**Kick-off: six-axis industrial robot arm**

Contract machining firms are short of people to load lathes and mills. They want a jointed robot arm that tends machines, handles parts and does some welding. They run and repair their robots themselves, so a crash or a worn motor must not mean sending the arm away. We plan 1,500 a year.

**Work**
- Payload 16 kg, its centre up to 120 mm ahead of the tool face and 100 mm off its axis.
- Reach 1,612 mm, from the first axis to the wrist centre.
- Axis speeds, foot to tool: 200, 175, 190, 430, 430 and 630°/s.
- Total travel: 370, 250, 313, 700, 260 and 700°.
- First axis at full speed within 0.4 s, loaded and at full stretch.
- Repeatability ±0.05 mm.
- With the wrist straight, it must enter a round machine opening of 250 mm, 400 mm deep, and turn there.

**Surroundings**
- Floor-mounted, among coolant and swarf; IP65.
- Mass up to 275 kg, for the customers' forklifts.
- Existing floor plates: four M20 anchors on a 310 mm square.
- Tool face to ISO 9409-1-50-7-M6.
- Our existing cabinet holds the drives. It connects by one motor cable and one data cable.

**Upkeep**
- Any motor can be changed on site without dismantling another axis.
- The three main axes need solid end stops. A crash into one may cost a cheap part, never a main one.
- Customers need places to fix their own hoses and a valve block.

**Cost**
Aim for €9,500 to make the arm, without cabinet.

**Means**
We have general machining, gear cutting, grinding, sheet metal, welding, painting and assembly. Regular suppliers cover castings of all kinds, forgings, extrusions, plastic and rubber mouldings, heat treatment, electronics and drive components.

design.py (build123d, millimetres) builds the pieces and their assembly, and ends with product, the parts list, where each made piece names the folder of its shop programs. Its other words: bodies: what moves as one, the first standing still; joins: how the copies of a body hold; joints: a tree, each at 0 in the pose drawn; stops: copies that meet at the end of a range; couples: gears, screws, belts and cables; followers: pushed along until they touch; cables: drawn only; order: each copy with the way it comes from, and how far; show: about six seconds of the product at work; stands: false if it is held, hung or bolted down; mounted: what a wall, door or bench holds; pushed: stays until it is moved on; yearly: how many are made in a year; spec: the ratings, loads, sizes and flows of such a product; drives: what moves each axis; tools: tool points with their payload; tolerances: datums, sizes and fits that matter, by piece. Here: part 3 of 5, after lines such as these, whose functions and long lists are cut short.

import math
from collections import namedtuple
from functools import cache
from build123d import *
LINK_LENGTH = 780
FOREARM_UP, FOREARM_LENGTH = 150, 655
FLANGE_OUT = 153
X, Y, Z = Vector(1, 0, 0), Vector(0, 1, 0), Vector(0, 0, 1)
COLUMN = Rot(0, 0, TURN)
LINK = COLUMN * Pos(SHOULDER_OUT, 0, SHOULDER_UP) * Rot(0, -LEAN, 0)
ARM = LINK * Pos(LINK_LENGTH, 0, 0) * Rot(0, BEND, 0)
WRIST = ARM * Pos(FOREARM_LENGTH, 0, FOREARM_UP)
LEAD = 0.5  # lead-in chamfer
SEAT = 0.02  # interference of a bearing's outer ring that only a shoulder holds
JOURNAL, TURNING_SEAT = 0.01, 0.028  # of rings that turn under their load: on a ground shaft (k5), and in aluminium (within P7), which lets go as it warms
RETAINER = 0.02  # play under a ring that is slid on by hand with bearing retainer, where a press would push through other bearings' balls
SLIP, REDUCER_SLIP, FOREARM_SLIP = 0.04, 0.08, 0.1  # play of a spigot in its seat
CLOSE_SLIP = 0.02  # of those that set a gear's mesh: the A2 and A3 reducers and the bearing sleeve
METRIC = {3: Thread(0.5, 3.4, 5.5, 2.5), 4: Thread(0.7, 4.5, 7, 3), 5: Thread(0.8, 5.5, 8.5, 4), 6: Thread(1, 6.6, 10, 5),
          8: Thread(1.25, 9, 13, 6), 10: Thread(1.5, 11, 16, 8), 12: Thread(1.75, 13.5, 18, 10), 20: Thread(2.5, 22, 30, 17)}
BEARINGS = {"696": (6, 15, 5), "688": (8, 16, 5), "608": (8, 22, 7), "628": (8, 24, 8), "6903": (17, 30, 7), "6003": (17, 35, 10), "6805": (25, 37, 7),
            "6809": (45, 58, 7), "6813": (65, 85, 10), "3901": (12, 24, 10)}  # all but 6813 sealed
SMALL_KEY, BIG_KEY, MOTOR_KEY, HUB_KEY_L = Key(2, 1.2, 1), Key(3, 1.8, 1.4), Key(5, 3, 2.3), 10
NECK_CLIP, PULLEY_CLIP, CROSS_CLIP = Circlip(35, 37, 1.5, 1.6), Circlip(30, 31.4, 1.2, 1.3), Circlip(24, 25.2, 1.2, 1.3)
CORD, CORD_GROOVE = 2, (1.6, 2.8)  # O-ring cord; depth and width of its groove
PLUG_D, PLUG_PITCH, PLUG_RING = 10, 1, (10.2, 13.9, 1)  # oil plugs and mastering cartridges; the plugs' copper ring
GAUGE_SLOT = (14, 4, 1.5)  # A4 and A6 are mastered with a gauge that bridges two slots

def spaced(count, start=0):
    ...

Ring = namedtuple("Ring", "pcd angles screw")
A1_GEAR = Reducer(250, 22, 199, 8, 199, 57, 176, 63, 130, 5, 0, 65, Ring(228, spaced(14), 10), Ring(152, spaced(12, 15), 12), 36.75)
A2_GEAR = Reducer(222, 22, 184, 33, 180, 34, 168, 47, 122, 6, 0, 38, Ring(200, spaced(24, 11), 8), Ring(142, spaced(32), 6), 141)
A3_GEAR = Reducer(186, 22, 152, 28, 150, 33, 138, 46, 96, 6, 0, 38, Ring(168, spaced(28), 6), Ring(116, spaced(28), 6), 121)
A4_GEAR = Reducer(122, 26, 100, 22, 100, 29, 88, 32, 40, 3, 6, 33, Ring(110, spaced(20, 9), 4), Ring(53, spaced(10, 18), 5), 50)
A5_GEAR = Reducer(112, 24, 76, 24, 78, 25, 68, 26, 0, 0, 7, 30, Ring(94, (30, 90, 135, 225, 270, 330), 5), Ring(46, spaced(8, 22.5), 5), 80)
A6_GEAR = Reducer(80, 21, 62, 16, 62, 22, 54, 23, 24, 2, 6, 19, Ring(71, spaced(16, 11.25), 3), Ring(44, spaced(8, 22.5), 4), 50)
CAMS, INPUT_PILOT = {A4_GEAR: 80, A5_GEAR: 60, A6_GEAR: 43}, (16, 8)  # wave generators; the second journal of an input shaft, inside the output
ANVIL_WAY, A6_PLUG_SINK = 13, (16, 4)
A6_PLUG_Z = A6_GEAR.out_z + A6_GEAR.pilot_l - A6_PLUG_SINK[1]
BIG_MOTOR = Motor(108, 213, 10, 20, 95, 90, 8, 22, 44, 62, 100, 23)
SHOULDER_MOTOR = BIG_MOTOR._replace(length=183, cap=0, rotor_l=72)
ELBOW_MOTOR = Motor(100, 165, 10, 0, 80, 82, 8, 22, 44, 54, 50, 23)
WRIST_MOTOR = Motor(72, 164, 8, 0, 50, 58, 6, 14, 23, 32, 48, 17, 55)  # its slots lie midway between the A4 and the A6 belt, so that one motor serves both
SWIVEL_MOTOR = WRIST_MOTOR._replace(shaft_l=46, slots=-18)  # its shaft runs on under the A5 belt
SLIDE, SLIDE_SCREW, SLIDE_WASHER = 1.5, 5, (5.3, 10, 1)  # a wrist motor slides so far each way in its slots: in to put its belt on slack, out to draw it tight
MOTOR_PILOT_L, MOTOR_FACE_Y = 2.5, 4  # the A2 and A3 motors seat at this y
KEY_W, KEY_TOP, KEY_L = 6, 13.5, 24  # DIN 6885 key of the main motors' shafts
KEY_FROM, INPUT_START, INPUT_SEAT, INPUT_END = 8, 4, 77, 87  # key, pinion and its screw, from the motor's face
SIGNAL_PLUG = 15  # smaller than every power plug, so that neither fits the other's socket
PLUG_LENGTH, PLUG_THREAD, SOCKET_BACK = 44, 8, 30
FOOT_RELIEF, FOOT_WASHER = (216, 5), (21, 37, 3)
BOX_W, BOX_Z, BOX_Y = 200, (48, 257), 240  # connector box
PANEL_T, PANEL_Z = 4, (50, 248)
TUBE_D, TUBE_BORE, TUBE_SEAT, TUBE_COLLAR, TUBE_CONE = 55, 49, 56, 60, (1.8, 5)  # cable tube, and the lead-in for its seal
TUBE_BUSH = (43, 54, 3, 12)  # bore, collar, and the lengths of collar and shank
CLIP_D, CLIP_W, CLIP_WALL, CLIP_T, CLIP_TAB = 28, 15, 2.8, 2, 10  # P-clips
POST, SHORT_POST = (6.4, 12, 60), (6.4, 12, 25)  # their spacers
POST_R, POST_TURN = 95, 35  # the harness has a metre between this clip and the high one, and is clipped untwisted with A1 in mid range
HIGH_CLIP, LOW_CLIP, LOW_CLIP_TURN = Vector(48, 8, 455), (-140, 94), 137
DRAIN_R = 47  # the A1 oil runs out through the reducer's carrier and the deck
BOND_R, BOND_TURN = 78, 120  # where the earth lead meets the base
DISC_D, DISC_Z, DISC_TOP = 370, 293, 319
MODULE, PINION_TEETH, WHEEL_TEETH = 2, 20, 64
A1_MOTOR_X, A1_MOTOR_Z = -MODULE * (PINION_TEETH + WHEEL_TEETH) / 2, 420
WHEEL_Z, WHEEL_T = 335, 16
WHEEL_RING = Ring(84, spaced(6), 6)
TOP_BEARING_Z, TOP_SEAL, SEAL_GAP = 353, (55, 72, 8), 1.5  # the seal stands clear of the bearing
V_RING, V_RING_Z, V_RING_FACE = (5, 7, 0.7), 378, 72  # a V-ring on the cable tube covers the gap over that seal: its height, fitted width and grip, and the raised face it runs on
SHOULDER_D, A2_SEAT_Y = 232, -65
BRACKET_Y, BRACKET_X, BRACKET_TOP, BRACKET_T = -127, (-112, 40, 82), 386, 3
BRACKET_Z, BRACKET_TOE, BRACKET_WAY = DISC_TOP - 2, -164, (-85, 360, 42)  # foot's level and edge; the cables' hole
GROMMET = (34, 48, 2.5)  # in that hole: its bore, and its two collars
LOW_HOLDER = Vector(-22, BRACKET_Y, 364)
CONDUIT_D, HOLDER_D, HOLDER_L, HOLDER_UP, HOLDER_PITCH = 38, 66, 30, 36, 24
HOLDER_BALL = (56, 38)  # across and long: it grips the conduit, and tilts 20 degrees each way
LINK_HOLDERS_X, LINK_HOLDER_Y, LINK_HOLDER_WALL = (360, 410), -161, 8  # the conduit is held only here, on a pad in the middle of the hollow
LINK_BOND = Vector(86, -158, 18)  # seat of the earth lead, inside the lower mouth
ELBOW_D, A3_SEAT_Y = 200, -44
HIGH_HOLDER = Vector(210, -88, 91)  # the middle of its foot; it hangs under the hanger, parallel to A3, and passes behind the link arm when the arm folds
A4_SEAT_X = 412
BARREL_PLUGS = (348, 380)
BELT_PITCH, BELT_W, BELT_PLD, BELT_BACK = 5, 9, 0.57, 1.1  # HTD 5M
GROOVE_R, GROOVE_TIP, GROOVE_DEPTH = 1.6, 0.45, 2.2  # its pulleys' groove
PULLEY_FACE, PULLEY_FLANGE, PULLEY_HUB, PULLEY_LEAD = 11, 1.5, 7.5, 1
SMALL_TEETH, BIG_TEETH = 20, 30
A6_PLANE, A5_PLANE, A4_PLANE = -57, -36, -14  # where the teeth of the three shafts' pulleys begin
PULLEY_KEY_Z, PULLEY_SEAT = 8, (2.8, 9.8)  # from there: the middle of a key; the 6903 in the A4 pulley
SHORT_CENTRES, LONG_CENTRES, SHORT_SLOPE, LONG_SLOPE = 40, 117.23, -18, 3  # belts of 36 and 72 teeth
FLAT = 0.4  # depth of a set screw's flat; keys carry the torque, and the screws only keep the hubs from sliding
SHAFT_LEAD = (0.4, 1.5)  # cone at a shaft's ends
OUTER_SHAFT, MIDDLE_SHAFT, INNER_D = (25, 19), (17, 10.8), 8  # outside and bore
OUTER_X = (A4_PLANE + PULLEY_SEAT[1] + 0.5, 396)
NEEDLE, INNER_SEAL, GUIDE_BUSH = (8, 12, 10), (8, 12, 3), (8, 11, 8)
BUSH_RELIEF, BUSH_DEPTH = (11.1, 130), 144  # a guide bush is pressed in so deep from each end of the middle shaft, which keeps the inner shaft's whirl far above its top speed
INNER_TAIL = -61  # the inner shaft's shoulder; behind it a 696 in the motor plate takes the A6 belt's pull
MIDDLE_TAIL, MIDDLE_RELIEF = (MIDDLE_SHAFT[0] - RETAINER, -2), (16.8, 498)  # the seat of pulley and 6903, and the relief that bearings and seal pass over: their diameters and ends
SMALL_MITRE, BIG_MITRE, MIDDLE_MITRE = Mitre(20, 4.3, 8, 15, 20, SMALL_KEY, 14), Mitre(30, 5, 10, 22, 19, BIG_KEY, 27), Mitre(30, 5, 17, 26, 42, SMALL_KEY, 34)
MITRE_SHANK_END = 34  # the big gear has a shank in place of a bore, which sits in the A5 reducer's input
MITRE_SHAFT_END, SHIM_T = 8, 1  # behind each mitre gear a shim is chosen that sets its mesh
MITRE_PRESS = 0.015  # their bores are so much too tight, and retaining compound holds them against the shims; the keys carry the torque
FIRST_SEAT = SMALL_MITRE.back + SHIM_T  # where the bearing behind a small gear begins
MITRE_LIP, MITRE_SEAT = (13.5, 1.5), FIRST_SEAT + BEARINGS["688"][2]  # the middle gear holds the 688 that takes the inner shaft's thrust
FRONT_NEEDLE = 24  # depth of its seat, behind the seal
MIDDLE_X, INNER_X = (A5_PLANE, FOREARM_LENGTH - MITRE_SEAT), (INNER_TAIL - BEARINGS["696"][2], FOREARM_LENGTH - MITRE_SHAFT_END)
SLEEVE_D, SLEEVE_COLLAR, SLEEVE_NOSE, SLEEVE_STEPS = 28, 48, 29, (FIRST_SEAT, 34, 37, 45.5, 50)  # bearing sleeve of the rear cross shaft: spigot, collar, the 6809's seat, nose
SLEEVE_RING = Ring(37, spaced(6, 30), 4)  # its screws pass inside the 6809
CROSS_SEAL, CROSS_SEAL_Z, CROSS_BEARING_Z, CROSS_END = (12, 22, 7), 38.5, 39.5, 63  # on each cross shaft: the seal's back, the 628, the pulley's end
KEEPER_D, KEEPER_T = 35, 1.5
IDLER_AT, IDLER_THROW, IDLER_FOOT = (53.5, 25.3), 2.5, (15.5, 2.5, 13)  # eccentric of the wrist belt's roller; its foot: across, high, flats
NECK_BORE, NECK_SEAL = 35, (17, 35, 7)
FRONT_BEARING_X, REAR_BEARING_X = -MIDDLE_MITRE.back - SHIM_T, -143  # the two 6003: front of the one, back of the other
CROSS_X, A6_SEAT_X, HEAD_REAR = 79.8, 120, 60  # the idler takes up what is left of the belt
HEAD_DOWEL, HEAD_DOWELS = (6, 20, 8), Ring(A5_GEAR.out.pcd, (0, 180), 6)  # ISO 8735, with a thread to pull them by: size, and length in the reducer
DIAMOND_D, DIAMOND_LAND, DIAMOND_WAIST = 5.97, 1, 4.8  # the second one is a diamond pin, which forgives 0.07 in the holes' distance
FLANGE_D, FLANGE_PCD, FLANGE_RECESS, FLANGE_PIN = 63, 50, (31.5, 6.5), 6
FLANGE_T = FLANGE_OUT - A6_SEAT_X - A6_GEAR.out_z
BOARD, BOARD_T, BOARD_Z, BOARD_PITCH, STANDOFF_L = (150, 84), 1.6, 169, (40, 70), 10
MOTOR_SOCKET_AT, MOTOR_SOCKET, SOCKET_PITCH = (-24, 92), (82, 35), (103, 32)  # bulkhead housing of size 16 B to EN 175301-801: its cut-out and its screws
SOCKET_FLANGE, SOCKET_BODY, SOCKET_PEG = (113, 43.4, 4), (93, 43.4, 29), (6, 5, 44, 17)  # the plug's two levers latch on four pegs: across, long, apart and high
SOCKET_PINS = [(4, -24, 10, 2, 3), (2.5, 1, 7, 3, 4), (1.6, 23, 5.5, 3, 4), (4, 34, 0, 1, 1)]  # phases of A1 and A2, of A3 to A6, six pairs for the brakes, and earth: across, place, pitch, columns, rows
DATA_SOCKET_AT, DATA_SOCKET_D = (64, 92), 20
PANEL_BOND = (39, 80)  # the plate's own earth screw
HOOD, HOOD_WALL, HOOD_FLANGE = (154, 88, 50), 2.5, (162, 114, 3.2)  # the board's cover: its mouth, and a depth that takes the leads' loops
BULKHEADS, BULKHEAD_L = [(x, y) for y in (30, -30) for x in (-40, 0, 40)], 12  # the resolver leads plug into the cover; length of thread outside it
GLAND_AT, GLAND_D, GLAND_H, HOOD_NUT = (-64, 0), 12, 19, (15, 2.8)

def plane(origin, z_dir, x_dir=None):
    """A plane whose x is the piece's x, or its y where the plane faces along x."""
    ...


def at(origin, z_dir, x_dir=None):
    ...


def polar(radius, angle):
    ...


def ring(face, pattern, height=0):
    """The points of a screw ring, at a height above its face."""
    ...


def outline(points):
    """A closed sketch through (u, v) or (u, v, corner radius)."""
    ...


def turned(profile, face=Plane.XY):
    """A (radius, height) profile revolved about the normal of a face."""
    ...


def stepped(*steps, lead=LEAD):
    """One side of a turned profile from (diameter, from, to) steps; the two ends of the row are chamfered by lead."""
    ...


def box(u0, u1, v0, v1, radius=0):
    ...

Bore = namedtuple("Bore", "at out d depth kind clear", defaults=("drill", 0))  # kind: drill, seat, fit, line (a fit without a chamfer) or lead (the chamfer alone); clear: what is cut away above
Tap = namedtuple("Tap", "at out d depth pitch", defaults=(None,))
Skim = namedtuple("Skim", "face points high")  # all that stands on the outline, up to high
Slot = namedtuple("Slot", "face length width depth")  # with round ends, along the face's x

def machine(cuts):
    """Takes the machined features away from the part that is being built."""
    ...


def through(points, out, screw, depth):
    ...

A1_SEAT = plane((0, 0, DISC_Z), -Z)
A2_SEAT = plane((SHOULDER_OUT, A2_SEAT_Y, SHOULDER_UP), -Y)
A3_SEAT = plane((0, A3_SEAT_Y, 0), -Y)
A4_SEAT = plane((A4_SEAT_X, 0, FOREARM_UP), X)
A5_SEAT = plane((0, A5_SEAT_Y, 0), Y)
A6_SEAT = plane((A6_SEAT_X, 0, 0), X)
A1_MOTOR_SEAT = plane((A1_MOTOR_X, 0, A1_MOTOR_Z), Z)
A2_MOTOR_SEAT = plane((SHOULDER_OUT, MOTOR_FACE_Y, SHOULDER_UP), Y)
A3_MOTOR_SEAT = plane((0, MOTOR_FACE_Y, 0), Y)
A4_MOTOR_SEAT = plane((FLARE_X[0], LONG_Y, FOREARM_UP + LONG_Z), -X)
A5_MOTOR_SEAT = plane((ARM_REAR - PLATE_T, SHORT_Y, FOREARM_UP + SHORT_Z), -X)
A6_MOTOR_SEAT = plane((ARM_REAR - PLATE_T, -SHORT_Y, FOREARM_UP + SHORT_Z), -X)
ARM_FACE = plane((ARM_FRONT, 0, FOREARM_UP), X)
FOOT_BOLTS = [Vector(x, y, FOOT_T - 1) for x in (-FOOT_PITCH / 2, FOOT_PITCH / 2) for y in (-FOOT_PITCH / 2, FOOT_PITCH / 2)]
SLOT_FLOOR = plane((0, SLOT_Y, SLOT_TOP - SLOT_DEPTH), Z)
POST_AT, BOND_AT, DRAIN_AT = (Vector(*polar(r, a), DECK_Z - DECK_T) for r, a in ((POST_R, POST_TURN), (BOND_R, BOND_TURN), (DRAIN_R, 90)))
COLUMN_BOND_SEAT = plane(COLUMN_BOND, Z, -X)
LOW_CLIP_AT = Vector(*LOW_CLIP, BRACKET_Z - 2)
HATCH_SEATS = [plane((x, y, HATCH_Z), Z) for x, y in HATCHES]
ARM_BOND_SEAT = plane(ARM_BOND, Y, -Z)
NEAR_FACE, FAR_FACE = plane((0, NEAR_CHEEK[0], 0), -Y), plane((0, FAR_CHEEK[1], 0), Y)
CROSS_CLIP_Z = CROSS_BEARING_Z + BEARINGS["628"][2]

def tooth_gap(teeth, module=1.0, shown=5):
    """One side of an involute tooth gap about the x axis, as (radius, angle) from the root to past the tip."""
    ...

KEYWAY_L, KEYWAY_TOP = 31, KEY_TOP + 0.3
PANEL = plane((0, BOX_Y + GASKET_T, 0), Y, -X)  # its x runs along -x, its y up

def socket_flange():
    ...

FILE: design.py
# ================================================================ wrist drive
Pulley = namedtuple("Pulley", "teeth bore hub hub_l key")  # z = 0 at the open end of the teeth; its keyway lies on +x and its set screw on -x
SHAFT_PULLEY, MIDDLE_PULLEY = Pulley(SMALL_TEETH, INNER_D, 20, PULLEY_HUB, SMALL_KEY), Pulley(SMALL_TEETH, MIDDLE_TAIL[0], 29, PULLEY_HUB, SMALL_KEY)
MOTOR_PULLEY, OUTER_PULLEY = Pulley(SMALL_TEETH, WRIST_MOTOR.shaft_d, 26, PULLEY_HUB, MOTOR_KEY), Pulley(BIG_TEETH, OUTER_SHAFT[0], 37, 9.5, BIG_KEY)
CROSS_PULLEY = Pulley(SMALL_TEETH, INNER_D, 12, CROSS_END - CROSS_CLIP_Z - PULLEY_FACE - PULLEY_FLANGE, SMALL_KEY)  # the keeper's screw clamps it against the 628
PULLEY_CLIP_GROOVE = (PULLEY_CLIP.groove, PULLEY_SEAT[0] - PULLEY_CLIP.width, PULLEY_SEAT[0])
SET_SCREW, SET_SCREW_L = 4, 6


def pitch_radius(teeth):
    return teeth * BELT_PITCH / (2 * math.pi)


def tip_radius(pulley):
    return round(pitch_radius(pulley.teeth) - BELT_PLD, 2)


def pulley_length(pulley):
    return PULLEY_FACE + PULLEY_FLANGE + pulley.hub_l


def pulley_screw_z(pulley):
    return pulley_length(pulley) - PULLEY_HUB / 2


def pulley_sides(pulley):
    r, rim, end = tip_radius(pulley), PULLEY_FACE + PULLEY_FLANGE, pulley_length(pulley)
    outside = stepped((2 * r, 0, PULLEY_FACE), (round(2 * r + 4), PULLEY_FACE, rim), (pulley.hub, rim, end), lead=0.3)
    seat = [(BEARINGS["6903"][1] - TURNING_SEAT, 0, PULLEY_SEAT[1])] if pulley is OUTER_PULLEY else []
    return [(r - PULLEY_LEAD, 0), (r, PULLEY_LEAD), *outside[2:]], stepped(*seat, (pulley.bore + 0.02, PULLEY_SEAT[1] if seat else 0, end), lead=-0.3)


def pulley_cuts(pulley):
    return [Tap([Vector(-pulley.hub / 2, 0, pulley_screw_z(pulley))], -X, SET_SCREW, (pulley.hub - pulley.bore) / 2 + 1.5)] if pulley is not CROSS_PULLEY else []


def belt_groove(pulley):
    """Of the groove on the x axis: its bottom, where that runs into the tip's radius, and where this meets the rim."""
    rim = tip_radius(pulley)
    low, high, apart = rim - GROOVE_DEPTH + GROOVE_R, rim - GROOVE_TIP, GROOVE_R + GROOVE_TIP
    centre, tip = Vector(low, 0), Vector(polar(high, math.degrees(math.acos((low ** 2 + high ** 2 - apart ** 2) / (2 * low * high)))))
    return centre - X * GROOVE_R, centre + (tip - centre) * (GROOVE_R / apart), tip * (rim / high)


def cut_keyway(bore, key, low, high):
    extrude(Plane.XY.offset(low) * outline(box(0, bore / 2 + key.hub, -key.width / 2, key.width / 2)), amount=high - low, mode=Mode.SUBTRACT)

def toothed_pulley(pulley):
    outside, inside = pulley_sides(pulley)
    bottom, flank, rim = belt_groove(pulley)
    with BuildSketch() as groove:
        with BuildLine():
            RadiusArc(bottom, flank, GROOVE_R)
            RadiusArc(flank, rim, -GROOVE_TIP)
            Polyline(rim, rim + X, (rim.X + 1, 0))
            mirror(about=Plane.XZ)
        make_face()
    with BuildPart() as wheel:
        add(turned(outside + inside[::-1]))
        extrude(Sketch([Rot(0, 0, a) * groove.face() for a in spaced(pulley.teeth)]), amount=PULLEY_FACE, dir=Z, mode=Mode.SUBTRACT)
        cut_keyway(pulley.bore, pulley.key, 0, pulley_length(pulley))
        if pulley is OUTER_PULLEY:
            add(turned(box(0, PULLEY_CLIP_GROOVE[0] / 2, *PULLEY_CLIP_GROOVE[1:])), mode=Mode.SUBTRACT)
        machine(pulley_cuts(pulley))
    return wheel.part


def make_shaft_pulley():
    return toothed_pulley(SHAFT_PULLEY)


def make_middle_pulley():
    return toothed_pulley(MIDDLE_PULLEY)


def make_outer_pulley():
    return toothed_pulley(OUTER_PULLEY)


def make_motor_pulley():
    return toothed_pulley(MOTOR_PULLEY)


def make_cross_pulley():
    return toothed_pulley(CROSS_PULLEY)


def flats(d, places, length=6):
    """Flats for set screws, on the -x side of a shaft along z."""
    return [Skim(Plane((FLAT - d / 2, 0, z), x_dir=Z, z_dir=-X), box(-length / 2, length / 2, -d / 2, d / 2), 1) for z in places]


def key_seats(d, key, places):
    """On the +x side of a shaft along z."""
    return [Slot(Plane((d / 2, 0, z), x_dir=Z, z_dir=X), HUB_KEY_L, key.width, key.seat) for z in places]


def led_in(*steps, less=SHAFT_LEAD[0]):
    """One side of a shaft from (diameter, from, to) steps, with a shallow cone at each end."""
    (r0, z0), *side, (r1, z1) = stepped(*steps, lead=0)
    return [(r0 - less, z0), (r0, z0 + SHAFT_LEAD[1]), *side, (r1, z1 - SHAFT_LEAD[1]), (r1 - less, z1)]


A4_INPUT_SCREW_X = BARREL_PLUGS[1]  # a key reaches it through that plug's hole
OUTER_OUT = led_in((OUTER_SHAFT[0], *OUTER_X), less=0.25)
INNER_JOURNAL, MIDDLE_JOURNAL = BEARINGS["696"][0] - RETAINER, MIDDLE_SHAFT[0] + JOURNAL
INNER_OUT = [*stepped((INNER_JOURNAL, INNER_X[0], INNER_TAIL), lead=0.3)[:2], (INNER_JOURNAL / 2, INNER_TAIL), *led_in((INNER_D, INNER_TAIL, INNER_X[1]))]
MIDDLE_OUT = led_in((MIDDLE_TAIL[0], MIDDLE_X[0], MIDDLE_TAIL[1]), (MIDDLE_RELIEF[0], MIDDLE_TAIL[1], MIDDLE_RELIEF[1]), (MIDDLE_JOURNAL, MIDDLE_RELIEF[1], MIDDLE_X[1]))
OUTER_KEYS = key_seats(OUTER_SHAFT[0], BIG_KEY, (OUTER_X[0] + 6.5, OUTER_X[1] - 8))
MIDDLE_KEYS = key_seats(MIDDLE_SHAFT[0], SMALL_KEY, (A5_PLANE + PULLEY_KEY_Z, FOREARM_LENGTH - MIDDLE_MITRE.key_at))
INNER_KEYS = key_seats(INNER_D, SMALL_KEY, (A6_PLANE + PULLEY_KEY_Z, FOREARM_LENGTH - SMALL_MITRE.key_at))
OUTER_FLATS = flats(OUTER_SHAFT[0], (A4_PLANE + pulley_screw_z(OUTER_PULLEY), A4_INPUT_SCREW_X))
MIDDLE_FLATS = flats(MIDDLE_TAIL[0], [A5_PLANE + pulley_screw_z(MIDDLE_PULLEY)])
INNER_FLATS = flats(INNER_D, [A6_PLANE + pulley_screw_z(SHAFT_PULLEY)])
NEEDLE_SEAT = Bore([Z * MIDDLE_X[1]], Z, NEEDLE[1] - 2 * SEAT, FRONT_NEEDLE, "fit")
BUSH_SEATS = [cut for end, way in zip(MIDDLE_X, (-Z, Z)) for cut in (Bore([Z * end], way, *BUSH_RELIEF, "fit"), Bore([Z * end], way, GUIDE_BUSH[1], BUSH_DEPTH, "line"))]


def drive_shaft(side, bore, cuts):
    with BuildPart() as shaft:
        add(turned([(bore / 2, side[0][1]), *side, (bore / 2, side[-1][1])]))
        machine(cuts)
    return shaft.part


def make_outer_shaft():
    return drive_shaft(OUTER_OUT, OUTER_SHAFT[1], OUTER_KEYS + OUTER_FLATS)


def make_middle_shaft():
    return drive_shaft(MIDDLE_OUT, MIDDLE_SHAFT[1], [*MIDDLE_KEYS, *MIDDLE_FLATS, *BUSH_SEATS, NEEDLE_SEAT])


def make_inner_shaft():
    return drive_shaft(INNER_OUT, 0, INNER_KEYS + INNER_FLATS)


CROSS_COLLAR = (FIRST_SEAT + BEARINGS["608"][2], CROSS_BEARING_Z - SHAFT_LEAD[1])  # the seal's track; a cone leads its lip on
CROSS_OUT = [*stepped((INNER_D, MITRE_SHAFT_END, CROSS_COLLAR[0]), (CROSS_SEAL[0], *CROSS_COLLAR))[:-2], (CROSS_SEAL[0] / 2, CROSS_COLLAR[1]),
             (CROSS_SEAL[0] / 2 - 0.6, CROSS_BEARING_Z), (INNER_D / 2, CROSS_BEARING_Z), *stepped((INNER_D, CROSS_BEARING_Z, CROSS_END - 0.3))[2:]]
CROSS_KEYS = key_seats(INNER_D, SMALL_KEY, (SMALL_MITRE.key_at, CROSS_END - PULLEY_KEY_Z))
CROSS_THREAD = Tap([Z * CROSS_OUT[-1][1]], Z, 3, 8)


def make_cross_shaft():
    return drive_shaft(CROSS_OUT, 0, [*CROSS_KEYS, CROSS_THREAD])


SLEEVE_SPIGOT, SLEEVE_JOURNAL = SLEEVE_D - CLOSE_SLIP, BEARINGS["6809"][0] + JOURNAL
SLEEVE_OUT = [*stepped((SLEEVE_SPIGOT, *SLEEVE_STEPS[:2]), (SLEEVE_COLLAR, *SLEEVE_STEPS[1:3]), (SLEEVE_JOURNAL, *SLEEVE_STEPS[2:4])), *stepped((SLEEVE_NOSE, *SLEEVE_STEPS[3:]), lead=0)]
SLEEVE_IN = stepped((BEARINGS["608"][1], SLEEVE_STEPS[0], CROSS_BEARING_Z), (BEARINGS["628"][1], CROSS_BEARING_Z, SLEEVE_STEPS[4]), lead=-0.3)
SLEEVE_GROOVE = (CROSS_CLIP.groove, CROSS_CLIP_Z, CROSS_CLIP_Z + CROSS_CLIP.width)
SLEEVE_SCREWS = ring(Plane.XY, SLEEVE_RING, SLEEVE_STEPS[3])
SLEEVE_CUTS = [through(SLEEVE_SCREWS, Z, SLEEVE_RING.screw, SLEEVE_STEPS[3] - SLEEVE_STEPS[1] + 1)]


def make_bearing_sleeve():  # its spigot centres it, and its screws clamp its collar to the wrist body
    with BuildPart() as sleeve:
        add(turned(SLEEVE_OUT + SLEEVE_IN[::-1]))
        add(turned(box(0, SLEEVE_GROOVE[0] / 2, *SLEEVE_GROOVE[1:])), mode=Mode.SUBTRACT)
        machine(SLEEVE_CUTS)
    return sleeve.part


SPACER = (NECK_BORE - 0.2, 31, FRONT_BEARING_X - REAR_BEARING_X - 2 * BEARINGS["6003"][2])  # outside, bore, length
SPACER_OUT = stepped((SPACER[0], 0, SPACER[2]), lead=0.3)


def make_bearing_spacer():
    with BuildPart() as spacer:
        add(turned(SPACER_OUT + [(SPACER[1] / 2, SPACER[2]), (SPACER[1] / 2, 0)]))
    return spacer.part


IDLER_L = IDLER_FOOT[1] + BEARINGS["3901"][2] + 0.2
IDLER_OUT = stepped((IDLER_FOOT[0], 0, IDLER_FOOT[1]), (BEARINGS["3901"][0], IDLER_FOOT[1], IDLER_L), lead=0.3)
IDLER_CUTS = [through([Vector(-IDLER_THROW, 0, 0)], -Z, 4, IDLER_L + 1),
              *[Skim(plane((0, 0, IDLER_FOOT[1] + 0.5), -Z), box(-10, 10, *sorted((way * IDLER_FOOT[2] / 2, way * 18))), 5) for way in (1, -1)]]


def make_idler_eccentric():
    with BuildPart() as eccentric:
        add(turned([(0, 0), *IDLER_OUT, (0, IDLER_L)]))
        machine(IDLER_CUTS)
    return eccentric.part


def make_belt_keeper():
    with BuildPart() as keeper:
        with BuildSketch():
            Circle(KEEPER_D / 2)
            Circle(METRIC[3].clear / 2, mode=Mode.SUBTRACT)
        extrude(amount=KEEPER_T)
    return keeper.part


# ================================================================ tool flange, ISO 9409-1-50-7-M6
FLANGE_OUTSIDE = stepped((FLANGE_D, 0, FLANGE_T))
FLANGE_INSIDE = stepped((A6_GEAR.pilot_d, 0, FLANGE_T - FLANGE_RECESS[1]), (FLANGE_RECESS[0], FLANGE_T - FLANGE_RECESS[1], FLANGE_T), lead=-LEAD)
FLANGE_SCREWS, FLANGE_SINK = ring(Plane.XY, A6_GEAR.out, FLANGE_T), 4.5
FLANGE_CUTS = [
    Tap(ring(Plane.XY, Ring(FLANGE_PCD, spaced(8, 90)[1:], 6), FLANGE_T), Z, 6, FLANGE_T + 2),
    Bore([Vector(0, FLANGE_PCD / 2, FLANGE_T)], Z, FLANGE_PIN, FLANGE_T + 1, "fit"),
    through(FLANGE_SCREWS, Z, A6_GEAR.out.screw, FLANGE_T + 1),
    Bore(FLANGE_SCREWS, Z, 7.5, FLANGE_SINK, "seat"),
    Slot(plane((0, FLANGE_D / 2 - GAUGE_SLOT[2] + GAUGE_SLOT[0] / 2, FLANGE_T), Z, Y), *GAUGE_SLOT[:2], 4),
]


def make_tool_flange():
    with BuildPart() as flange:
        add(turned(FLANGE_OUTSIDE + FLANGE_INSIDE[::-1]))
        machine(FLANGE_CUTS)
    return flange.part


# ================================================================ bought: standard parts
def hexagon_socket(top, key, depth):
    extrude(Plane.XY.offset(top) * outline([polar(key / math.sqrt(3), a) for a in spaced(6)]), amount=-depth, mode=Mode.SUBTRACT)


@cache
def make_screw(standard, d, length):
    """ISO4762 cap, ISO7380 button, ISO10642 countersunk or ISO4026 set screw."""
    r, head, key, tip = d / 2, METRIC[d].head / 2, METRIC[d].key, min(0.12 * d, 0.6)
    top, key, crown = {"ISO4762": (d, key, [(r, 0), (head, 0), (head, 0.9 * d), (head - 0.09 * d, d)]),
                       "ISO7380": (0.55 * d, 0.65 * d, [(r, 0), (0.93 * d, 0), (0.93 * d, 0.1 * d), (0.75 * d, 0.35 * d), (0.4 * d, 0.55 * d)]),
                       "ISO10642": (0, 2 * d / 3, [(r, -0.62 * d), (1.12 * d, 0)]),
                       "ISO4026": (0, d / 2, [(r, 0)])}[standard]
    with BuildPart() as screw:
        add(turned([(0, -length), (r - tip, -length), (r, tip - length), *crown, (0, top)]))
        hexagon_socket(top, key, 0.4 * d if standard != "ISO4762" else 0.55 * d)
    return screw.part


@cache
def make_ring(bore, outside, width):
    """A washer, shim, bush, needle bearing, bearing ring or pin."""
    with BuildPart() as part:
        add(turned(box(bore / 2, outside / 2, 0, width)))
    return part.part


def inner_ring(name):
    bore, outside, width = BEARINGS[name]
    return make_ring(bore, bore + 0.32 * (outside - bore), width)


def outer_ring(name):
    bore, outside, width = BEARINGS[name]
    return make_ring(bore + 0.32 * (outside - bore) + 0.1, outside, width)


def floating_ring(name, outer):  # only the balls hold its outer ring lengthwise; they are drawn as a rib on the inner one
    bore, outside, width = BEARINGS[name]
    play, edge = 0.05 * outer, (outside if outer else bore) / 2
    r, low, high = bore / 2 + 0.16 * (outside - bore) + play, 0.3 * width - play, 0.7 * width + play
    with BuildPart() as part:
        add(turned([(edge, 0), (r, 0), (r, low), (r + 2, low), (r + 2, high), (r, high), (r, width), (edge, width)]))
    return part.part


@cache
def make_o_ring(bore):
    with BuildPart() as o_ring:
        Torus((bore + CORD) / 2, CORD / 2)
    return o_ring.part


@cache
def make_shaft_seal(shaft, outside, width):
    r, h = shaft / 2, (outside - shaft) / 2
    with BuildPart() as seal:
        add(turned([(r + 0.2 * h, 0), (r + h, 0), (r + h, width), (r + 0.75 * h, width), (r + 0.72 * h, 0.28 * width), (r + 0.35 * h, 0.28 * width),
                    (r + 0.35 * h, 0.95 * width), (r + 0.2 * h, 0.95 * width), (r, 0.72 * width), (r + 0.2 * h, 0.28 * width)]))
    return seal.part


def make_v_ring():  # z = 0 on the face that its lip runs on; drawn with the lip bent back by 2, and its bore a little into the tube that it is stretched over
    r, (high, wide, grip) = TUBE_D / 2, V_RING
    with BuildPart() as seal:
        add(turned([(r - grip, 1.4), (r + 1, 1.4), (r + high, 0), (r + high + 1, 0), (r + high + 1, 0.8), (r + 1.8, 2.4), (r + high, 2.8), (r + high, wide - 1.5), (r + 2, wide), (r - grip, wide)]))
    return seal.part


@cache
def make_circlip(size):
    with BuildPart() as clip:
        with BuildSketch():
            Circle(size.groove / 2)
            with Locations((0.5, 0)):
                Circle(0.42 * size.groove, mode=Mode.SUBTRACT)
            Rectangle(size.groove, size.bore / 4, align=(Align.MIN, Align.CENTER), mode=Mode.SUBTRACT)
        extrude(amount=size.thick)
    return clip.part


@cache
def make_key(size):
    with BuildPart() as key:
        with BuildSketch():
            SlotOverall(HUB_KEY_L, size.width)
        extrude(amount=size.width)
    return key.part


def make_pull_dowel():
    d, length, _ = HEAD_DOWEL
    with BuildPart() as dowel:
        add(turned([(0, 0), *stepped((d, 0, length)), (2, length), (2, length - 6), (0, length - 6)]))
    return dowel.part


def make_diamond_dowel():  # its lands face along y, across the line to the round dowel
    d, _, relieved = HEAD_DOWEL
    half = [(DIAMOND_LAND / 2, -d / 2), (DIAMOND_WAIST / 2, 0), (DIAMOND_LAND / 2, d / 2)]
    with BuildSketch() as diamond:
        add(outline(half + [(-x, -y) for x, y in half]))
        Circle(DIAMOND_D / 2, mode=Mode.INTERSECT)
    with BuildPart() as dowel:
        add(make_pull_dowel())
        with BuildSketch():
            Circle(d)
            add(diamond.sketch, mode=Mode.SUBTRACT)
        extrude(amount=relieved, mode=Mode.SUBTRACT)
    return dowel.part


@cache
def make_buffer(size):  # z = 0 under its plate; plate, stud and polyurethane are one
    r, stud = size.d / 2, size.stud / 2
    with BuildPart() as buffer:
        add(turned([(0, -size.stud_l), (stud - 0.6, -size.stud_l), (stud, 0.6 - size.stud_l), (stud, 0), (r, 0), (r, size.length, 3), (0, size.length)]))
    return buffer.part


def make_tube_bush():  # z = 0 under its collar
    bore, collar, high, long = TUBE_BUSH
    with BuildPart() as bush:
        add(turned([(bore / 2, -long, 1), (TUBE_BORE / 2 - LEAD, -long), (TUBE_BORE / 2, LEAD - long), (TUBE_BORE / 2, 0), (collar / 2, 0), (collar / 2, high, 1), (bore / 2, high, 4)]))
    return bush.part


def make_grommet():  # z = 0 on the sheet
    (bore, outside, high), hole = GROMMET, BRACKET_WAY[2] / 2
    with BuildPart() as grommet:
        add(turned([(bore / 2, -high, 2), (outside / 2, -high, 1), (outside / 2, 0), (hole, 0), (hole, BRACKET_T), (outside / 2, BRACKET_T),
                    (outside / 2, BRACKET_T + high, 1), (bore / 2, BRACKET_T + high, 2)]))
    return grommet.part


def make_anchor_bolt():  # it runs on into the floor's anchor, but is drawn only down to the floor
    return make_screw("ISO4762", 20, FOOT_BOLTS[0].Z + FOOT_WASHER[2])


def make_screw_plug():
    with BuildPart() as plug:
        add(turned([(0, -8), (PLUG_D / 2 - 0.7, -8), (PLUG_D / 2, -7.3), (PLUG_D / 2, 0), (7, 0), (7, 2.5), (6.5, 3), (0, 3)]))
        hexagon_socket(3, 5, 5)
    return plug.part


@cache
def make_mastering_cartridge(length):
    with BuildPart() as cartridge:
        add(turned([(0, -length), (PLUG_D / 2, -length), (PLUG_D / 2, 0), (6.5, 0), (6.5, 5, 1), (2, 5), (2, 6), (0, 6)]))
    return cartridge.part


@cache
def make_p_clip(d):  # z = 0 under its tab, with the screw at the origin; band and rubber lining are one
    reach = d / 2 + CLIP_TAB
    with BuildPart() as clip:
        add(turned(box(d / 2, d / 2 + CLIP_WALL, -CLIP_W / 2, CLIP_W / 2), plane((-reach, 0, d / 2 + CLIP_WALL + 0.1), Y)))
        extrude(outline(box(-reach, CLIP_W / 2, -CLIP_W / 2, CLIP_W / 2, 3)), amount=CLIP_T)
        Cylinder(3.2, 3 * CLIP_T, mode=Mode.SUBTRACT)
    return clip.part


# Ring terminal of the earth lead
LUG_HOLE = 6.4  # hole in the palm
LUG_B = 10  # palm width
LUG_T = 1.7  # palm thickness
LUG_L = 23  # length overall
LUG_TUBE = 5.5  # tube diameter
LUG_INNER = 3.8  # tube bore
LUG_BARREL = 8  # tube length for the crimp


def make_lug_lug():
    end = LUG_L - LUG_B / 2
    with BuildPart() as lug:
        with BuildSketch():
            Circle(LUG_B / 2)
            with Locations((LUG_B / 4, 0)):
                Rectangle(LUG_B / 2 + 0.2, LUG_B)
            Circle(LUG_HOLE / 2, mode=Mode.SUBTRACT)
        extrude(amount=LUG_T)
        with BuildSketch(Plane.YZ.offset(LUG_B / 2)):  # the flat palm opens into the tube
            with Locations((0, LUG_T / 2)):
                RectangleRounded(LUG_B, LUG_T, 0.2 * LUG_T)
        with BuildSketch(Plane.YZ.offset(end - LUG_BARREL)):
            with Locations((0, LUG_TUBE / 2)):
                RectangleRounded(LUG_TUBE, LUG_TUBE, LUG_TUBE / 2 - 0.02)  # as good as round
        loft()
        with BuildSketch(Plane.YZ.offset(end - LUG_BARREL)):
            with Locations((0, LUG_TUBE / 2)):
                Circle(LUG_TUBE / 2)
        extrude(amount=LUG_BARREL)
        with BuildSketch(Plane.YZ.offset(end)):
            with Locations((0, LUG_TUBE / 2)):
                Circle(LUG_INNER / 2)
        extrude(amount=-LUG_BARREL, mode=Mode.SUBTRACT)
        with Locations((end - LUG_BARREL + 1.3, 0, LUG_TUBE)):
            Cylinder(0.8, LUG_TUBE, mode=Mode.SUBTRACT)  # to see that the wire is home
    return lug.part


def make_cable_gland():  # body, seal and dome nut are one
    r = GLAND_D / 2
    with BuildPart() as gland:
        with BuildSketch():
            RegularPolygon(7, 6, major_radius=False)
        extrude(amount=12)
        add(turned([(0, -6), (r - 0.7, -6), (r, -5.3), (r, 1), (6.7, 1), (6.7, GLAND_H, 3), (0, GLAND_H)]))
        Cylinder(3.25, 3 * GLAND_H, mode=Mode.SUBTRACT)
    return gland.part


def make_bulkhead_socket():  # z = 0 on the cover's inside; it goes in from there, with its leads and their plug already on it
    r, top = GLAND_D / 2, HOOD_WALL + BULKHEAD_L
    with BuildPart() as socket:
        add(turned([(0, -5), (8, -5), (8, 0), (r, 0), (r, top - 0.6), (r - 0.6, top), (0, top)]))
    return socket.part


def make_conduit_holder():  # clamp and ball are one
    r, half, axis = HOLDER_D / 2, HOLDER_L / 2, plane((0, 0, HOLDER_UP), X)
    with BuildPart() as holder:
        with Locations(axis):
            Sphere(HOLDER_BALL[0] / 2)
        add(turned(box(CONDUIT_D / 2 + 0.5, r, -HOLDER_BALL[1] / 2, HOLDER_BALL[1] / 2), axis), mode=Mode.INTERSECT)
        add(turned([(CONDUIT_D / 2 + 2, -half), (r - 7, -half), (r, 5 - half, 3), (r, half - 5, 3), (r - 7, half), (CONDUIT_D / 2 + 2, half)], axis))
        extrude(outline(box(3 - half, half - 3, -21, 21, 3)), amount=15)
        with GridLocations(0, HOLDER_PITCH, 1, 2):
            Cylinder(3, 11, align=(Align.CENTER, Align.CENTER, Align.MIN), mode=Mode.SUBTRACT)
    return holder.part


def make_motor_socket():
    (w, h), (long, wide, high), (peg_d, peg_l, peg_pitch, peg_z) = MOTOR_SOCKET, SOCKET_BODY, SOCKET_PEG
    with BuildPart() as socket:
        extrude(socket_flange(), amount=SOCKET_FLANGE[2])
        extrude(outline(box(-long / 2, long / 2, -wide / 2, wide / 2, 5)), amount=high)
        extrude(outline(box(0.5 - w / 2, w / 2 - 0.5, 0.5 - h / 2, h / 2 - 0.5, 3)), amount=-30)
        extrude(Plane.XY.offset(high) * outline(box(-w / 2, w / 2, -h / 2, h / 2, 2)), amount=-16, mode=Mode.SUBTRACT)
        with Locations(*[plane((way * peg_pitch / 2, 0, peg_z), Y) for way in (-1, 1)]), Locations(*[(0, 0, way * (wide + peg_l) / 2) for way in (-1, 1)]):
            Cylinder(peg_d / 2, peg_l)
        for d, x, pitch, columns, rows in SOCKET_PINS:
            with Locations((x, 0, high - 16)), GridLocations(pitch, pitch, columns, rows):
                Cylinder(d / 2, 12 if pitch else 15, align=(Align.CENTER, Align.CENTER, Align.MIN))  # the earth pin makes first
    return socket.part


def make_data_socket():
    r = DATA_SOCKET_D / 2
    with BuildPart() as socket:
        add(turned([(0, -20), (r, -20), (r, 0), (r + 4, 0), (r + 4, 3), (r + 1.5, 3), (r + 1.5, 9.5), (r - 1, 9.5), (r - 1, 1), (0, 1)]))
    return socket.part


@cache
def make_lock_nut(d, across_flats, height):
    with BuildPart() as nut:
        with BuildSketch():
            RegularPolygon(across_flats / 2, 6, major_radius=False)
            Circle(d / 2, mode=Mode.SUBTRACT)
        extrude(amount=height)
    return nut.part


@cache
def make_mitre_gear(gear):
    """Module 1, the cone's apex at the origin, the hub toward +z; a tooth stands a quarter pitch off the keyway."""
    cone, c = gear.teeth / math.sqrt(2), math.sqrt(0.5)
    inner = 1 - gear.face / cone
    on_back = lambda height, size=1: (size * (cone + height) * c, size * (cone - height) * c)  # above the pitch cone
    heel, toe, bore, seat = on_back(-2.2), on_back(-1.8, inner), (gear.bore - MITRE_PRESS) / 2, (BEARINGS["688"][1] - MITRE_PRESS) / 2
    side = [(r * math.cos(a) - cone, r * math.sin(a)) for r, a in tooth_gap(2 * cone, shown=4)]
    gap = side + [(u, -v) for u, v in side[::-1]]
    shank = (gear.bore + MITRE_PRESS) / 2
    middle = ([(shank, gear.back), (shank, MITRE_SHANK_END - LEAD), (shank - LEAD, MITRE_SHANK_END), (0, MITRE_SHANK_END), (0, toe[1])] if gear is BIG_MITRE
              else [(bore, gear.back), (bore, toe[1])])
    with BuildPart() as wheel:
        add(turned([toe, on_back(1, inner), on_back(1), heel, (gear.hub / 2, heel[1]), (gear.hub / 2, gear.back - 1),
                    (gear.bore / 2 + 2.5, gear.back - 1), (gear.bore / 2 + 2.5, gear.back), *middle]))
        ends = [Wire.make_polygon([(on_back(u, size)[0], v * size, on_back(u, size)[1]) for u, v in gap]) for size in (inner - 0.04, 1.03)]
        with PolarLocations(0, gear.teeth, 270 / gear.teeth):
            add(Solid.make_loft(ends, ruled=True), mode=Mode.SUBTRACT)
        if gear is MIDDLE_MITRE:
            add(turned([(MITRE_LIP[0] / 2, FIRST_SEAT - MITRE_LIP[1]), (gear.bore / 2, FIRST_SEAT - MITRE_LIP[1]), (gear.bore / 2, MITRE_SEAT),
                        (seat, MITRE_SEAT), (seat, FIRST_SEAT), (MITRE_LIP[0] / 2, FIRST_SEAT)]))
        if gear is BIG_MITRE:
            machine(input_key(gear))
        else:
            cut_keyway(gear.bore, gear.key, MITRE_SEAT + 1 if gear is MIDDLE_MITRE else 0, gear.back)
    return wheel.part


def belt_lean(teeth, centres):
    return math.asin((pitch_radius(teeth) - pitch_radius(SMALL_TEETH)) / centres)


@cache
def make_belt(teeth, centres, idler=None):
    """Clockwise round a pulley of so many teeth at the origin, under an idler on its back, and round a small pulley along x."""
    wheels = [(Vector(), pitch_radius(teeth)), *([(Vector(idler), -BEARINGS["3901"][1] / 2 - BELT_BACK)] if idler else []), (X * centres, pitch_radius(SMALL_TEETH))]
    pairs = list(zip(wheels, wheels[1:] + wheels[:1]))
    leaves = [math.degrees(math.atan2((b - a).Y, (b - a).X) + math.acos((r - s) / (b - a).length)) for (a, r), (b, s) in pairs]

    def loop(height):
        on = lambda centre, radius, angle: centre + Vector(polar(radius + height, angle))
        edges = []
        for (first, second), angle, next_angle in zip(pairs, leaves, leaves[1:] + leaves[:1]):
            wrap = (next_angle - angle) % 360 - 360 * (second[1] > 0)
            edges += [Edge.make_line(on(*first, angle), on(*second, angle)), Edge.make_three_point_arc(*(on(*second, angle + share * wrap) for share in (0, 0.5, 1)))]
        return edges

    cord = loop(0)
    length = sum(edge.length for edge in cord)
    first_tooth = math.radians(leaves[0] - 90) * wheels[0][1] if idler else 0

    def point(s, height):
        s %= length
        for edge in cord:
            if s <= edge.length:
                return tuple(edge @ (s / edge.length) + Z.cross(edge % (s / edge.length)) * height)[:2]
            s -= edge.length

    tooth = [(-1.9, 0), (-1.52, 0.4), (-1.3, 1.35), (-0.5, 2.05), (0.5, 2.05), (1.3, 1.35), (1.52, 0.4), (1.9, 0)]
    with BuildPart() as belt:
        with BuildSketch(Plane.XY.offset(-BELT_W / 2)):
            add(-Face(Wire(loop(BELT_BACK))))
            add(outline([point(first_tooth + k * BELT_PITCH + u, -BELT_PLD - depth) for k in range(round(length / BELT_PITCH)) for u, depth in tooth]), mode=Mode.SUBTRACT)
        extrude(amount=BELT_W)
    return belt.part


# ================================================================ bought: reducers, z = 0 on the seat and the output toward +z
def blind_holes(pattern, face, depth):
    """Threads of a bought part, drawn at their major diameter."""
    with Locations(*ring(face, pattern, -depth / 2)):
        Cylinder(pattern.screw / 2, depth, mode=Mode.SUBTRACT)


def bearing_rib(gear, play):
    """Where the main bearing lies between case and output."""
    r = gear.out_d / 2 + play
    return [(r, 0.25 * gear.flange - play), (r + 3, 0.25 * gear.flange - play), (r + 3, 0.75 * gear.flange + play), (r, 0.75 * gear.flange + play)]


O_RING_Z, PILOT_RING_Z = -4, 2.4


def slip(d):
    """Seats too wide for the boring head are milled, and get more play."""
    return REDUCER_SLIP if d > 100 else SLIP


def reducer_case(gear, tapped=False, sink=0):
    play = CLOSE_SLIP if gear in (A2_GEAR, A3_GEAR) else slip(gear.body_d)
    body, r, (deep, wide) = (gear.body_d - play) / 2, gear.out_d / 2 + 0.04, CORD_GROOVE
    rear = [(r, gear.back - gear.body_l), (gear.bore / 2 + 0.04, gear.back - gear.body_l), (gear.bore / 2 + 0.04, -gear.body_l)] if gear.back else [(r, -gear.body_l)]
    with BuildPart() as case:
        add(turned([(body - LEAD, -gear.body_l), (body, LEAD - gear.body_l), (body, O_RING_Z - wide / 2), (body - deep, O_RING_Z - wide / 2), (body - deep, O_RING_Z + wide / 2),
                    (body, O_RING_Z + wide / 2), (body, 0), (gear.od / 2 - 1, 0), (gear.od / 2, 1), (gear.od / 2, gear.flange - 1), (gear.od / 2 - 1, gear.flange),
                    (gear.collar_d / 2, gear.flange), (gear.collar_d / 2, gear.collar_z), (r, gear.collar_z), *bearing_rib(gear, 0.04)[::-1], *rear]))
        with Locations(*ring(Plane.XY, gear.case, gear.flange / 2)):
            Cylinder((gear.case.screw if tapped else METRIC[gear.case.screw].clear) / 2, gear.flange, mode=Mode.SUBTRACT)
        if sink:  # the screws' heads lie in notches of its rim
            wide = METRIC[gear.case.screw].head + 0.5
            with BuildSketch(Plane.XY.offset(gear.flange - sink)), PolarLocations(gear.case.pcd / 2 + wide / 2, len(gear.case.angles), gear.case.angles[0]):
                SlotOverall(2 * wide, wide)
            extrude(amount=sink, mode=Mode.SUBTRACT)
    return case.part


def reducer_output(gear, room, thread):
    """room: the hollow in it, as (diameter, to) steps from the back."""
    r, back, top = gear.out_d / 2, gear.back - gear.body_l + 0.1, gear.out_z + gear.pilot_l
    spigot = (gear.pilot_d - slip(gear.pilot_d)) / 2
    pilot = [(spigot, gear.out_z), (spigot, top - LEAD), (spigot - LEAD, top)] if gear.pilot_l else []
    with BuildPart() as output:
        add(turned([(0, back), (r, back), *bearing_rib(gear, 0), (r, gear.out_z), *pilot, (0, top)]))
        for (d, to), start in zip(room, (back, *(step[1] for step in room))):
            if d:
                add(turned(box(0, d / 2, start, to)), mode=Mode.SUBTRACT)
        if gear is A1_GEAR:  # its bore is open to the oil, so its spigot has an O-ring
            add(turned(box(spigot - CORD_GROOVE[0], spigot + 1, *(gear.out_z + PILOT_RING_Z + way * CORD_GROOVE[1] / 2 for way in (-1, 1)))), mode=Mode.SUBTRACT)
            add(turned(box(0, 4, back, top), plane((0, -DRAIN_R, 0), Z)), mode=Mode.SUBTRACT)  # leads the oil down to the drain
        if gear is A5_GEAR:
            blind_holes(HEAD_DOWELS, Plane.XY.offset(gear.out_z), HEAD_DOWEL[2] + 1)
        blind_holes(gear.out, Plane.XY.offset(gear.out_z), thread)
    return output.part


def hollow_shaft(outside, inside):
    return turned(stepped(*outside, lead=0.3) + stepped(*inside, lead=0)[::-1])


def make_a1_reducer_input():  # stands in the column's frame
    low, top = DISC_Z - 18, TOP_BEARING_Z + BEARINGS["6813"][2]
    with BuildPart() as shaft:
        add(hollow_shaft([(A1_GEAR.bore, low, WHEEL_Z - 13), (100, WHEEL_Z - 13, WHEEL_Z), (A1_GEAR.bore, WHEEL_Z, top)], [(TUBE_D + 2, low, top)]))
        blind_holes(WHEEL_RING, Plane.XY.offset(WHEEL_Z), 13)
    return shaft.part


def make_input_gear():  # of the A2 and A3 reducers; z = 0 on the motor's face
    motor = BIG_MOTOR
    with BuildPart() as gear:
        add(hollow_shaft([(A2_GEAR.bore, INPUT_START, 60), (30, 60, INPUT_END)],
                         [(motor.shaft_d + 0.02, INPUT_START, motor.shaft_l), (METRIC[8].clear, motor.shaft_l, INPUT_SEAT), (14.5, INPUT_SEAT, INPUT_END)]))
        extrude(Plane.XY.offset(INPUT_START) * outline(box(0, KEYWAY_TOP, -KEY_W / 2, KEY_W / 2)), amount=KEYWAY_L, mode=Mode.SUBTRACT)
    return gear.part


def make_a4_wave_generator():
    end = OUTER_X[1] - A4_SEAT_X
    with BuildPart() as shaft:
        add(hollow_shaft([(37, -40, -22.1), (A4_GEAR.bore, -22.1, -15), (CAMS[A4_GEAR], -15, -3), (A4_GEAR.bore, -3, 28)], [(OUTER_SHAFT[0] + 0.02, -40, end), (OUTER_SHAFT[1], end, 28)]))
        cut_keyway(OUTER_SHAFT[0], BIG_KEY, -40, end)
        with Locations(plane((0, 0, A4_INPUT_SCREW_X - A4_SEAT_X), -X)):
            Cylinder(SET_SCREW / 2, 20, align=(Align.CENTER, Align.CENTER, Align.MIN), mode=Mode.SUBTRACT)
    return shaft.part


def input_key(mitre):
    return key_seats(mitre.bore, mitre.key, [mitre.key_at])

def wave_generator(mitre, seat, gear):
    """The input shaft of the A5 or A6 unit, from the apex: a bore or stub for its mitre gear, and the cam between the unit's two ball bearings, which are drawn as journals"""
    start, shoulder, wall, end = mitre.key_at - HUB_KEY_L / 2 - 1, mitre.back + SHIM_T, seat - gear.body_l + gear.back + 0.1, seat + INPUT_PILOT[1]
    steps = [(gear.bore, shoulder, wall), (CAMS[gear], wall, seat), (INPUT_PILOT[0], seat, end)]
    with BuildPart() as shaft:
        if mitre is BIG_MITRE:
            add(hollow_shaft(steps, [(mitre.bore, shoulder, MITRE_SHANK_END + 2), (0, MITRE_SHANK_END + 2, end)]))
            cut_keyway(mitre.bore, mitre.key, shoulder, MITRE_SHANK_END)
        else:
            add(hollow_shaft([(mitre.bore, start, shoulder), *steps], [(0, start, end)]))
            machine(input_key(mitre))
    return shaft.part


def input_room(gear):
    anvil_way = [(PLUG_D, A6_PLUG_Z), (A6_PLUG_SINK[0], A6_PLUG_Z + A6_PLUG_SINK[1])] if gear is A6_GEAR else [(ANVIL_WAY, gear.out_z)]
    return [(CAMS[gear] + 1, 0.1), (INPUT_PILOT[0] + 0.08, INPUT_PILOT[1] + 0.1), *anvil_way]


# ================================================================ bought: servomotors, z = 0 on the flange and the shaft toward +z
def motor_rooms(motor):
    """Where stator, brake and resolver lie."""
    stator = -18 - motor.rotor_l
    return (stator - 8, -14), (24 + 14 - motor.length, stator - 14), (10 - motor.length, 28 - motor.length)


def sockets(motor):
    """Thread and place of the power and the signal socket."""
    return [(d, Vector(way * (motor.plug / 2 + 3), motor.side / 2 + d / 2 + 6, SOCKET_BACK + 12 - motor.length)) for d, way in ((motor.plug, -1), (SIGNAL_PLUG, 1))]


@cache
def motor_housing(motor):
    half, notch = motor.side / 2, (motor.pitch - METRIC[motor.screw].head) / 2 - (SLIDE if motor.slots else 1)
    quarter = [(half, notch, 2), (notch, notch, METRIC[motor.screw].head / 2), (notch, half, 2)]
    section = [(x * c - y * s, x * s + y * c, r) for c, s in ((1, 0), (0, 1), (-1, 0), (0, -1)) for x, y, r in quarter]
    with BuildPart() as housing:
        extrude(outline(box(-half, half, -half, half, 7)), amount=-motor.flange)
        extrude(outline(section), amount=-motor.length)
        chamfer(housing.faces().sort_by(Axis.Z)[0].edges(), 1.5)
        for z in (-0.13 * motor.length, -0.55 * motor.length, -0.82 * motor.length):  # seams of end shield, brake and resolver cap
            with BuildSketch(Plane.XY.offset(z)):
                Rectangle(motor.side + 2, motor.side + 2)
                Rectangle(motor.side - 1.6, motor.side - 1.6, mode=Mode.SUBTRACT)
            extrude(amount=1, mode=Mode.SUBTRACT)
        add(turned([(0, 0), (motor.pilot / 2 - 0.01, 0), (motor.pilot / 2 - 0.01, MOTOR_PILOT_L - LEAD), (motor.pilot / 2 - LEAD, MOTOR_PILOT_L), (0, MOTOR_PILOT_L)]))
        if motor.cap:
            add(turned([(0, 1 - motor.length), (20, 1 - motor.length), (18, -motor.length - motor.cap, 2), (0, -motor.length - motor.cap)]))
        for d, place in sockets(motor):
            extrude(Plane.XY.offset(place.Z) * outline(box(place.X - d / 2 - 1, place.X + d / 2 + 1, half - 1, place.Y + d / 2 + 1, 4)), amount=-22)
            add(turned(box(0, d / 2, 0, PLUG_THREAD), plane(place, Z)))
        add(turned(box(0, half - 6, motor_rooms(motor)[2][0] - 2, -12)), mode=Mode.SUBTRACT)
        add(turned(box(0, motor.shaft_d / 2 + 1.53, 4 - motor.length, MOTOR_PILOT_L)), mode=Mode.SUBTRACT)
        add(turned(box(motor.pilot / 2 + 2.6, motor.pilot / 2 + 2.6 + CORD_GROOVE[1], -CORD_GROOVE[0], 0)), mode=Mode.SUBTRACT)  # groove of the O-ring
        with BuildSketch() as holes, GridLocations(motor.pitch, motor.pitch, 2, 2):
            if motor.slots:
                SlotCenterToCenter(2 * SLIDE, METRIC[SLIDE_SCREW].clear, rotation=motor.slots)
            else:
                Circle(METRIC[motor.screw].clear / 2)
        extrude(holes.sketch, amount=-motor.flange, mode=Mode.SUBTRACT)
    return housing.part


@cache
def motor_part(motor, which):
    """0: the wound stator, 1: the brake, 2: the resolver."""
    with BuildPart() as part:
        add(turned(box((motor.rotor_d + 1.2 if which == 0 else motor.shaft_d + 4) / 2, motor.side / 2 - 6, *motor_rooms(motor)[which])))
    return part.part


@cache
def motor_rotor(motor):
    journal, rear, drum = motor.shaft_d + 3, 4.1 - motor.length, -18 - motor.rotor_l
    with BuildPart() as rotor:
        add(hollow_shaft([(journal, rear, drum), (motor.rotor_d, drum, -18), (journal, -18, 3), (motor.shaft_d, 3, motor.shaft_l)], [(0, rear, motor.shaft_l)]))
        if motor.shaft_d == WRIST_MOTOR.shaft_d:
            top = motor.shaft_d / 2 + MOTOR_KEY.width - MOTOR_KEY.seat
            extrude(Plane.XY.offset(motor.shaft_l - 3) * outline(box(0, top, -MOTOR_KEY.width / 2, MOTOR_KEY.width / 2)), amount=-14)
            machine(flats(motor.shaft_d, [motor.shaft_l - 12], 14))
        else:
            extrude(Plane.XY.offset(KEY_FROM) * outline(box(0, KEY_TOP, -KEY_W / 2, KEY_W / 2)), amount=KEY_L)
            blind_holes(Ring(0, (0,), 8), Plane.XY.offset(motor.shaft_l), 20)
    return rotor.part


@cache
def make_cable_plug(d):
    r = d / 2 + 1.5
    with BuildPart() as plug:
        add(turned([(0, PLUG_THREAD), (d / 2, PLUG_THREAD), (d / 2, 0), (r, 0), (r, 15), (r - 1.2, 15), (r - 1.2, 33), (r - 0.4, 33), (r - 0.4, PLUG_LENGTH - 4),
                    (r - 3, PLUG_LENGTH), (0, PLUG_LENGTH)]))
    return plug.part


# ================================================================ places
def seats(frame, points, out, lift=0):
    return [frame * at(Vector(p) + out * lift, out) for p in points]


def on_ring(frame, face, pattern, height, way=1):
    return seats(frame, ring(face, pattern, height), face.z_dir * way)


def set_screw(place, bore, z, length):
    """The place of a set screw whose tip bears on the flat of a shaft."""
    return place * at((FLAT - bore / 2 - length, 0, z), -X)


def in_seats(place, slots):
    """The places of a shaft's keys."""
    return [place * Location(slot.face.offset(-slot.depth)) for slot in slots]


def across(angle):
    return Vector(0, *polar(1, angle))


def on_axis(x, x_dir=Y):
    return ARM * at((x, 0, FOREARM_UP), X, x_dir)


def facing(frame, seat, x_dir):
    return frame * at(seat.origin, -seat.z_dir, x_dir)


# The two pulleys of the A4 belt stand so that its teeth lie in their grooves.
A4_LEAN = math.degrees(belt_lean(BIG_TEETH, LONG_CENTRES))
A4_SHAFT_DIR = across(LONG_SLOPE + 90 - A4_LEAN)
A4_ROTOR_DIR = across(LONG_SLOPE + 90 - A4_LEAN - math.degrees(-polar(LONG_CENTRES, A4_LEAN)[0] % BELT_PITCH / pitch_radius(SMALL_TEETH)))

GEARS = [A1_GEAR, A2_GEAR, A3_GEAR, A4_GEAR, A5_GEAR, A6_GEAR]
GEAR_SEATS = [(COLUMN, A1_SEAT), (COLUMN, A2_SEAT), (ARM, A3_SEAT), (ARM, A4_SEAT), (WRIST, A5_SEAT), (WRIST, A6_SEAT)]
CASES = [frame * Location(seat) for frame, seat in GEAR_SEATS]
OUTPUTS = [at(A1_SEAT.origin, -Z), LINK * at((0, A2_SEAT_Y, 0), -Y), LINK * at((LINK_LENGTH, A3_SEAT_Y, 0), -Y), *CASES[3:]]
MOTORS = [BIG_MOTOR, SHOULDER_MOTOR, ELBOW_MOTOR, WRIST_MOTOR, SWIVEL_MOTOR, WRIST_MOTOR]
STATORS = [facing(COLUMN, A1_MOTOR_SEAT, -X), facing(COLUMN, A2_MOTOR_SEAT, Z), facing(ARM, A3_MOTOR_SEAT, -Z),
           facing(ARM, A4_MOTOR_SEAT, -Z), facing(ARM, A5_MOTOR_SEAT, -Y), facing(ARM, A6_MOTOR_SEAT, -Y)]
ROTORS = [facing(COLUMN, A1_MOTOR_SEAT, X), *STATORS[1:3], facing(ARM, A4_MOTOR_SEAT, A4_ROTOR_DIR), *STATORS[4:]]
PLUGS = [(place * Pos(point), d) for place, motor in zip(STATORS, MOTORS) for d, point in sockets(motor)]
PINION = COLUMN * Pos(A1_MOTOR_X, 0, 0)
WHEEL = COLUMN * Rot(0, 0, 180 / WHEEL_TEETH)
BARREL = ARM * Location(ARM_FACE)
OUTER, MIDDLE, INNER = on_axis(0, A4_SHAFT_DIR), on_axis(0, -Z), on_axis(0, -Z)
CROSS = [WRIST * at((0, 0, 0), -Y, -X), WRIST * at((CROSS_X, 0, 0), -Y, X)]
SMALL_MITRES = [WRIST * at((0, 0, 0), -X, -Z), *CROSS, WRIST * at((CROSS_X, 0, 0), X, -Y)]
A5_INPUT = WRIST * at((0, 0, 0), Y, Z)
FLIP = Rot(180, 0, 0)
CROSS_PULLEYS = [place * Pos(0, 0, CROSS_END) * FLIP for place in CROSS]
SMALL_KEYS = [*in_seats(INNER, INNER_KEYS), *in_seats(MIDDLE, MIDDLE_KEYS), *in_seats(CROSS[0], CROSS_KEYS), *in_seats(CROSS[1], CROSS_KEYS), *in_seats(SMALL_MITRES[3], input_key(SMALL_MITRE))]
BIG_KEYS = [*in_seats(OUTER, OUTER_KEYS), *in_seats(A5_INPUT, input_key(BIG_MITRE))]
MOTOR_PULLEYS = [place * Pos(0, 0, teeth + PULLEY_FACE - seat.origin.X) * FLIP
                 for place, teeth, seat in zip(ROTORS[3:], (A4_PLANE, A5_PLANE, A6_PLANE), (A4_MOTOR_SEAT, A5_MOTOR_SEAT, A6_MOTOR_SEAT))]
PULLEYS = [(OUTER * Pos(0, 0, A4_PLANE), OUTER_PULLEY), (MIDDLE * Pos(0, 0, A5_PLANE), MIDDLE_PULLEY), (INNER * Pos(0, 0, A6_PLANE), SHAFT_PULLEY),
           *[(place, MOTOR_PULLEY) for place in MOTOR_PULLEYS]]
BELT_COVERS = [ARM * Location(seat) for seat in HATCH_SEATS]
COVERS = [WRIST * Location(face) for face in (NEAR_FACE, FAR_FACE)]
HOLDERS = [COLUMN * at(LOW_HOLDER, -Y), ARM * at(HIGH_HOLDER, -Z, Y), *[LINK * at((x, LINK_HOLDER_Y, 0), -Y) for x in LINK_HOLDERS_X]]
PANEL_OUT = Location(PANEL) * Pos(0, 0, PANEL_T)
BOARD_PLACE = at((0, PANEL.origin.Y + PANEL_T - STANDOFF_L, BOARD_Z), -Y)
FLANGE = WRIST * at((FLANGE_OUT - FLANGE_T, 0, 0), X)
SLOT = Location(SLOT_FLOOR)
HOOD_PLACE = at((0, BOX_Y, BOARD_Z), -Y)
BOARD_PLUGS = [HOOD_PLACE * Pos(*p, HOOD[2] + BULKHEAD_L - PLUG_THREAD) for p in BULKHEADS]
LOW_POST = COLUMN * at(LOW_CLIP_AT, Z, Vector(polar(1, LOW_CLIP_TURN)))
CLIPS = [at(POST_AT - Z * POST[2], -Z, -Vector(polar(1, POST_TURN))), COLUMN * at(HIGH_CLIP, Y), LOW_POST * Pos(0, 0, SHORT_POST[2])]
# The earth points of base, column, link arm, arm and connector plate.
BONDS = [at(BOND_AT, -Z, Vector(polar(1, BOND_TURN))), COLUMN * Location(COLUMN_BOND_SEAT), LINK * at(LINK_BOND, -Y), ARM * Location(ARM_BOND_SEAT),
         at(PANEL.from_local_coords(PANEL_BOND), -Y, Z)]
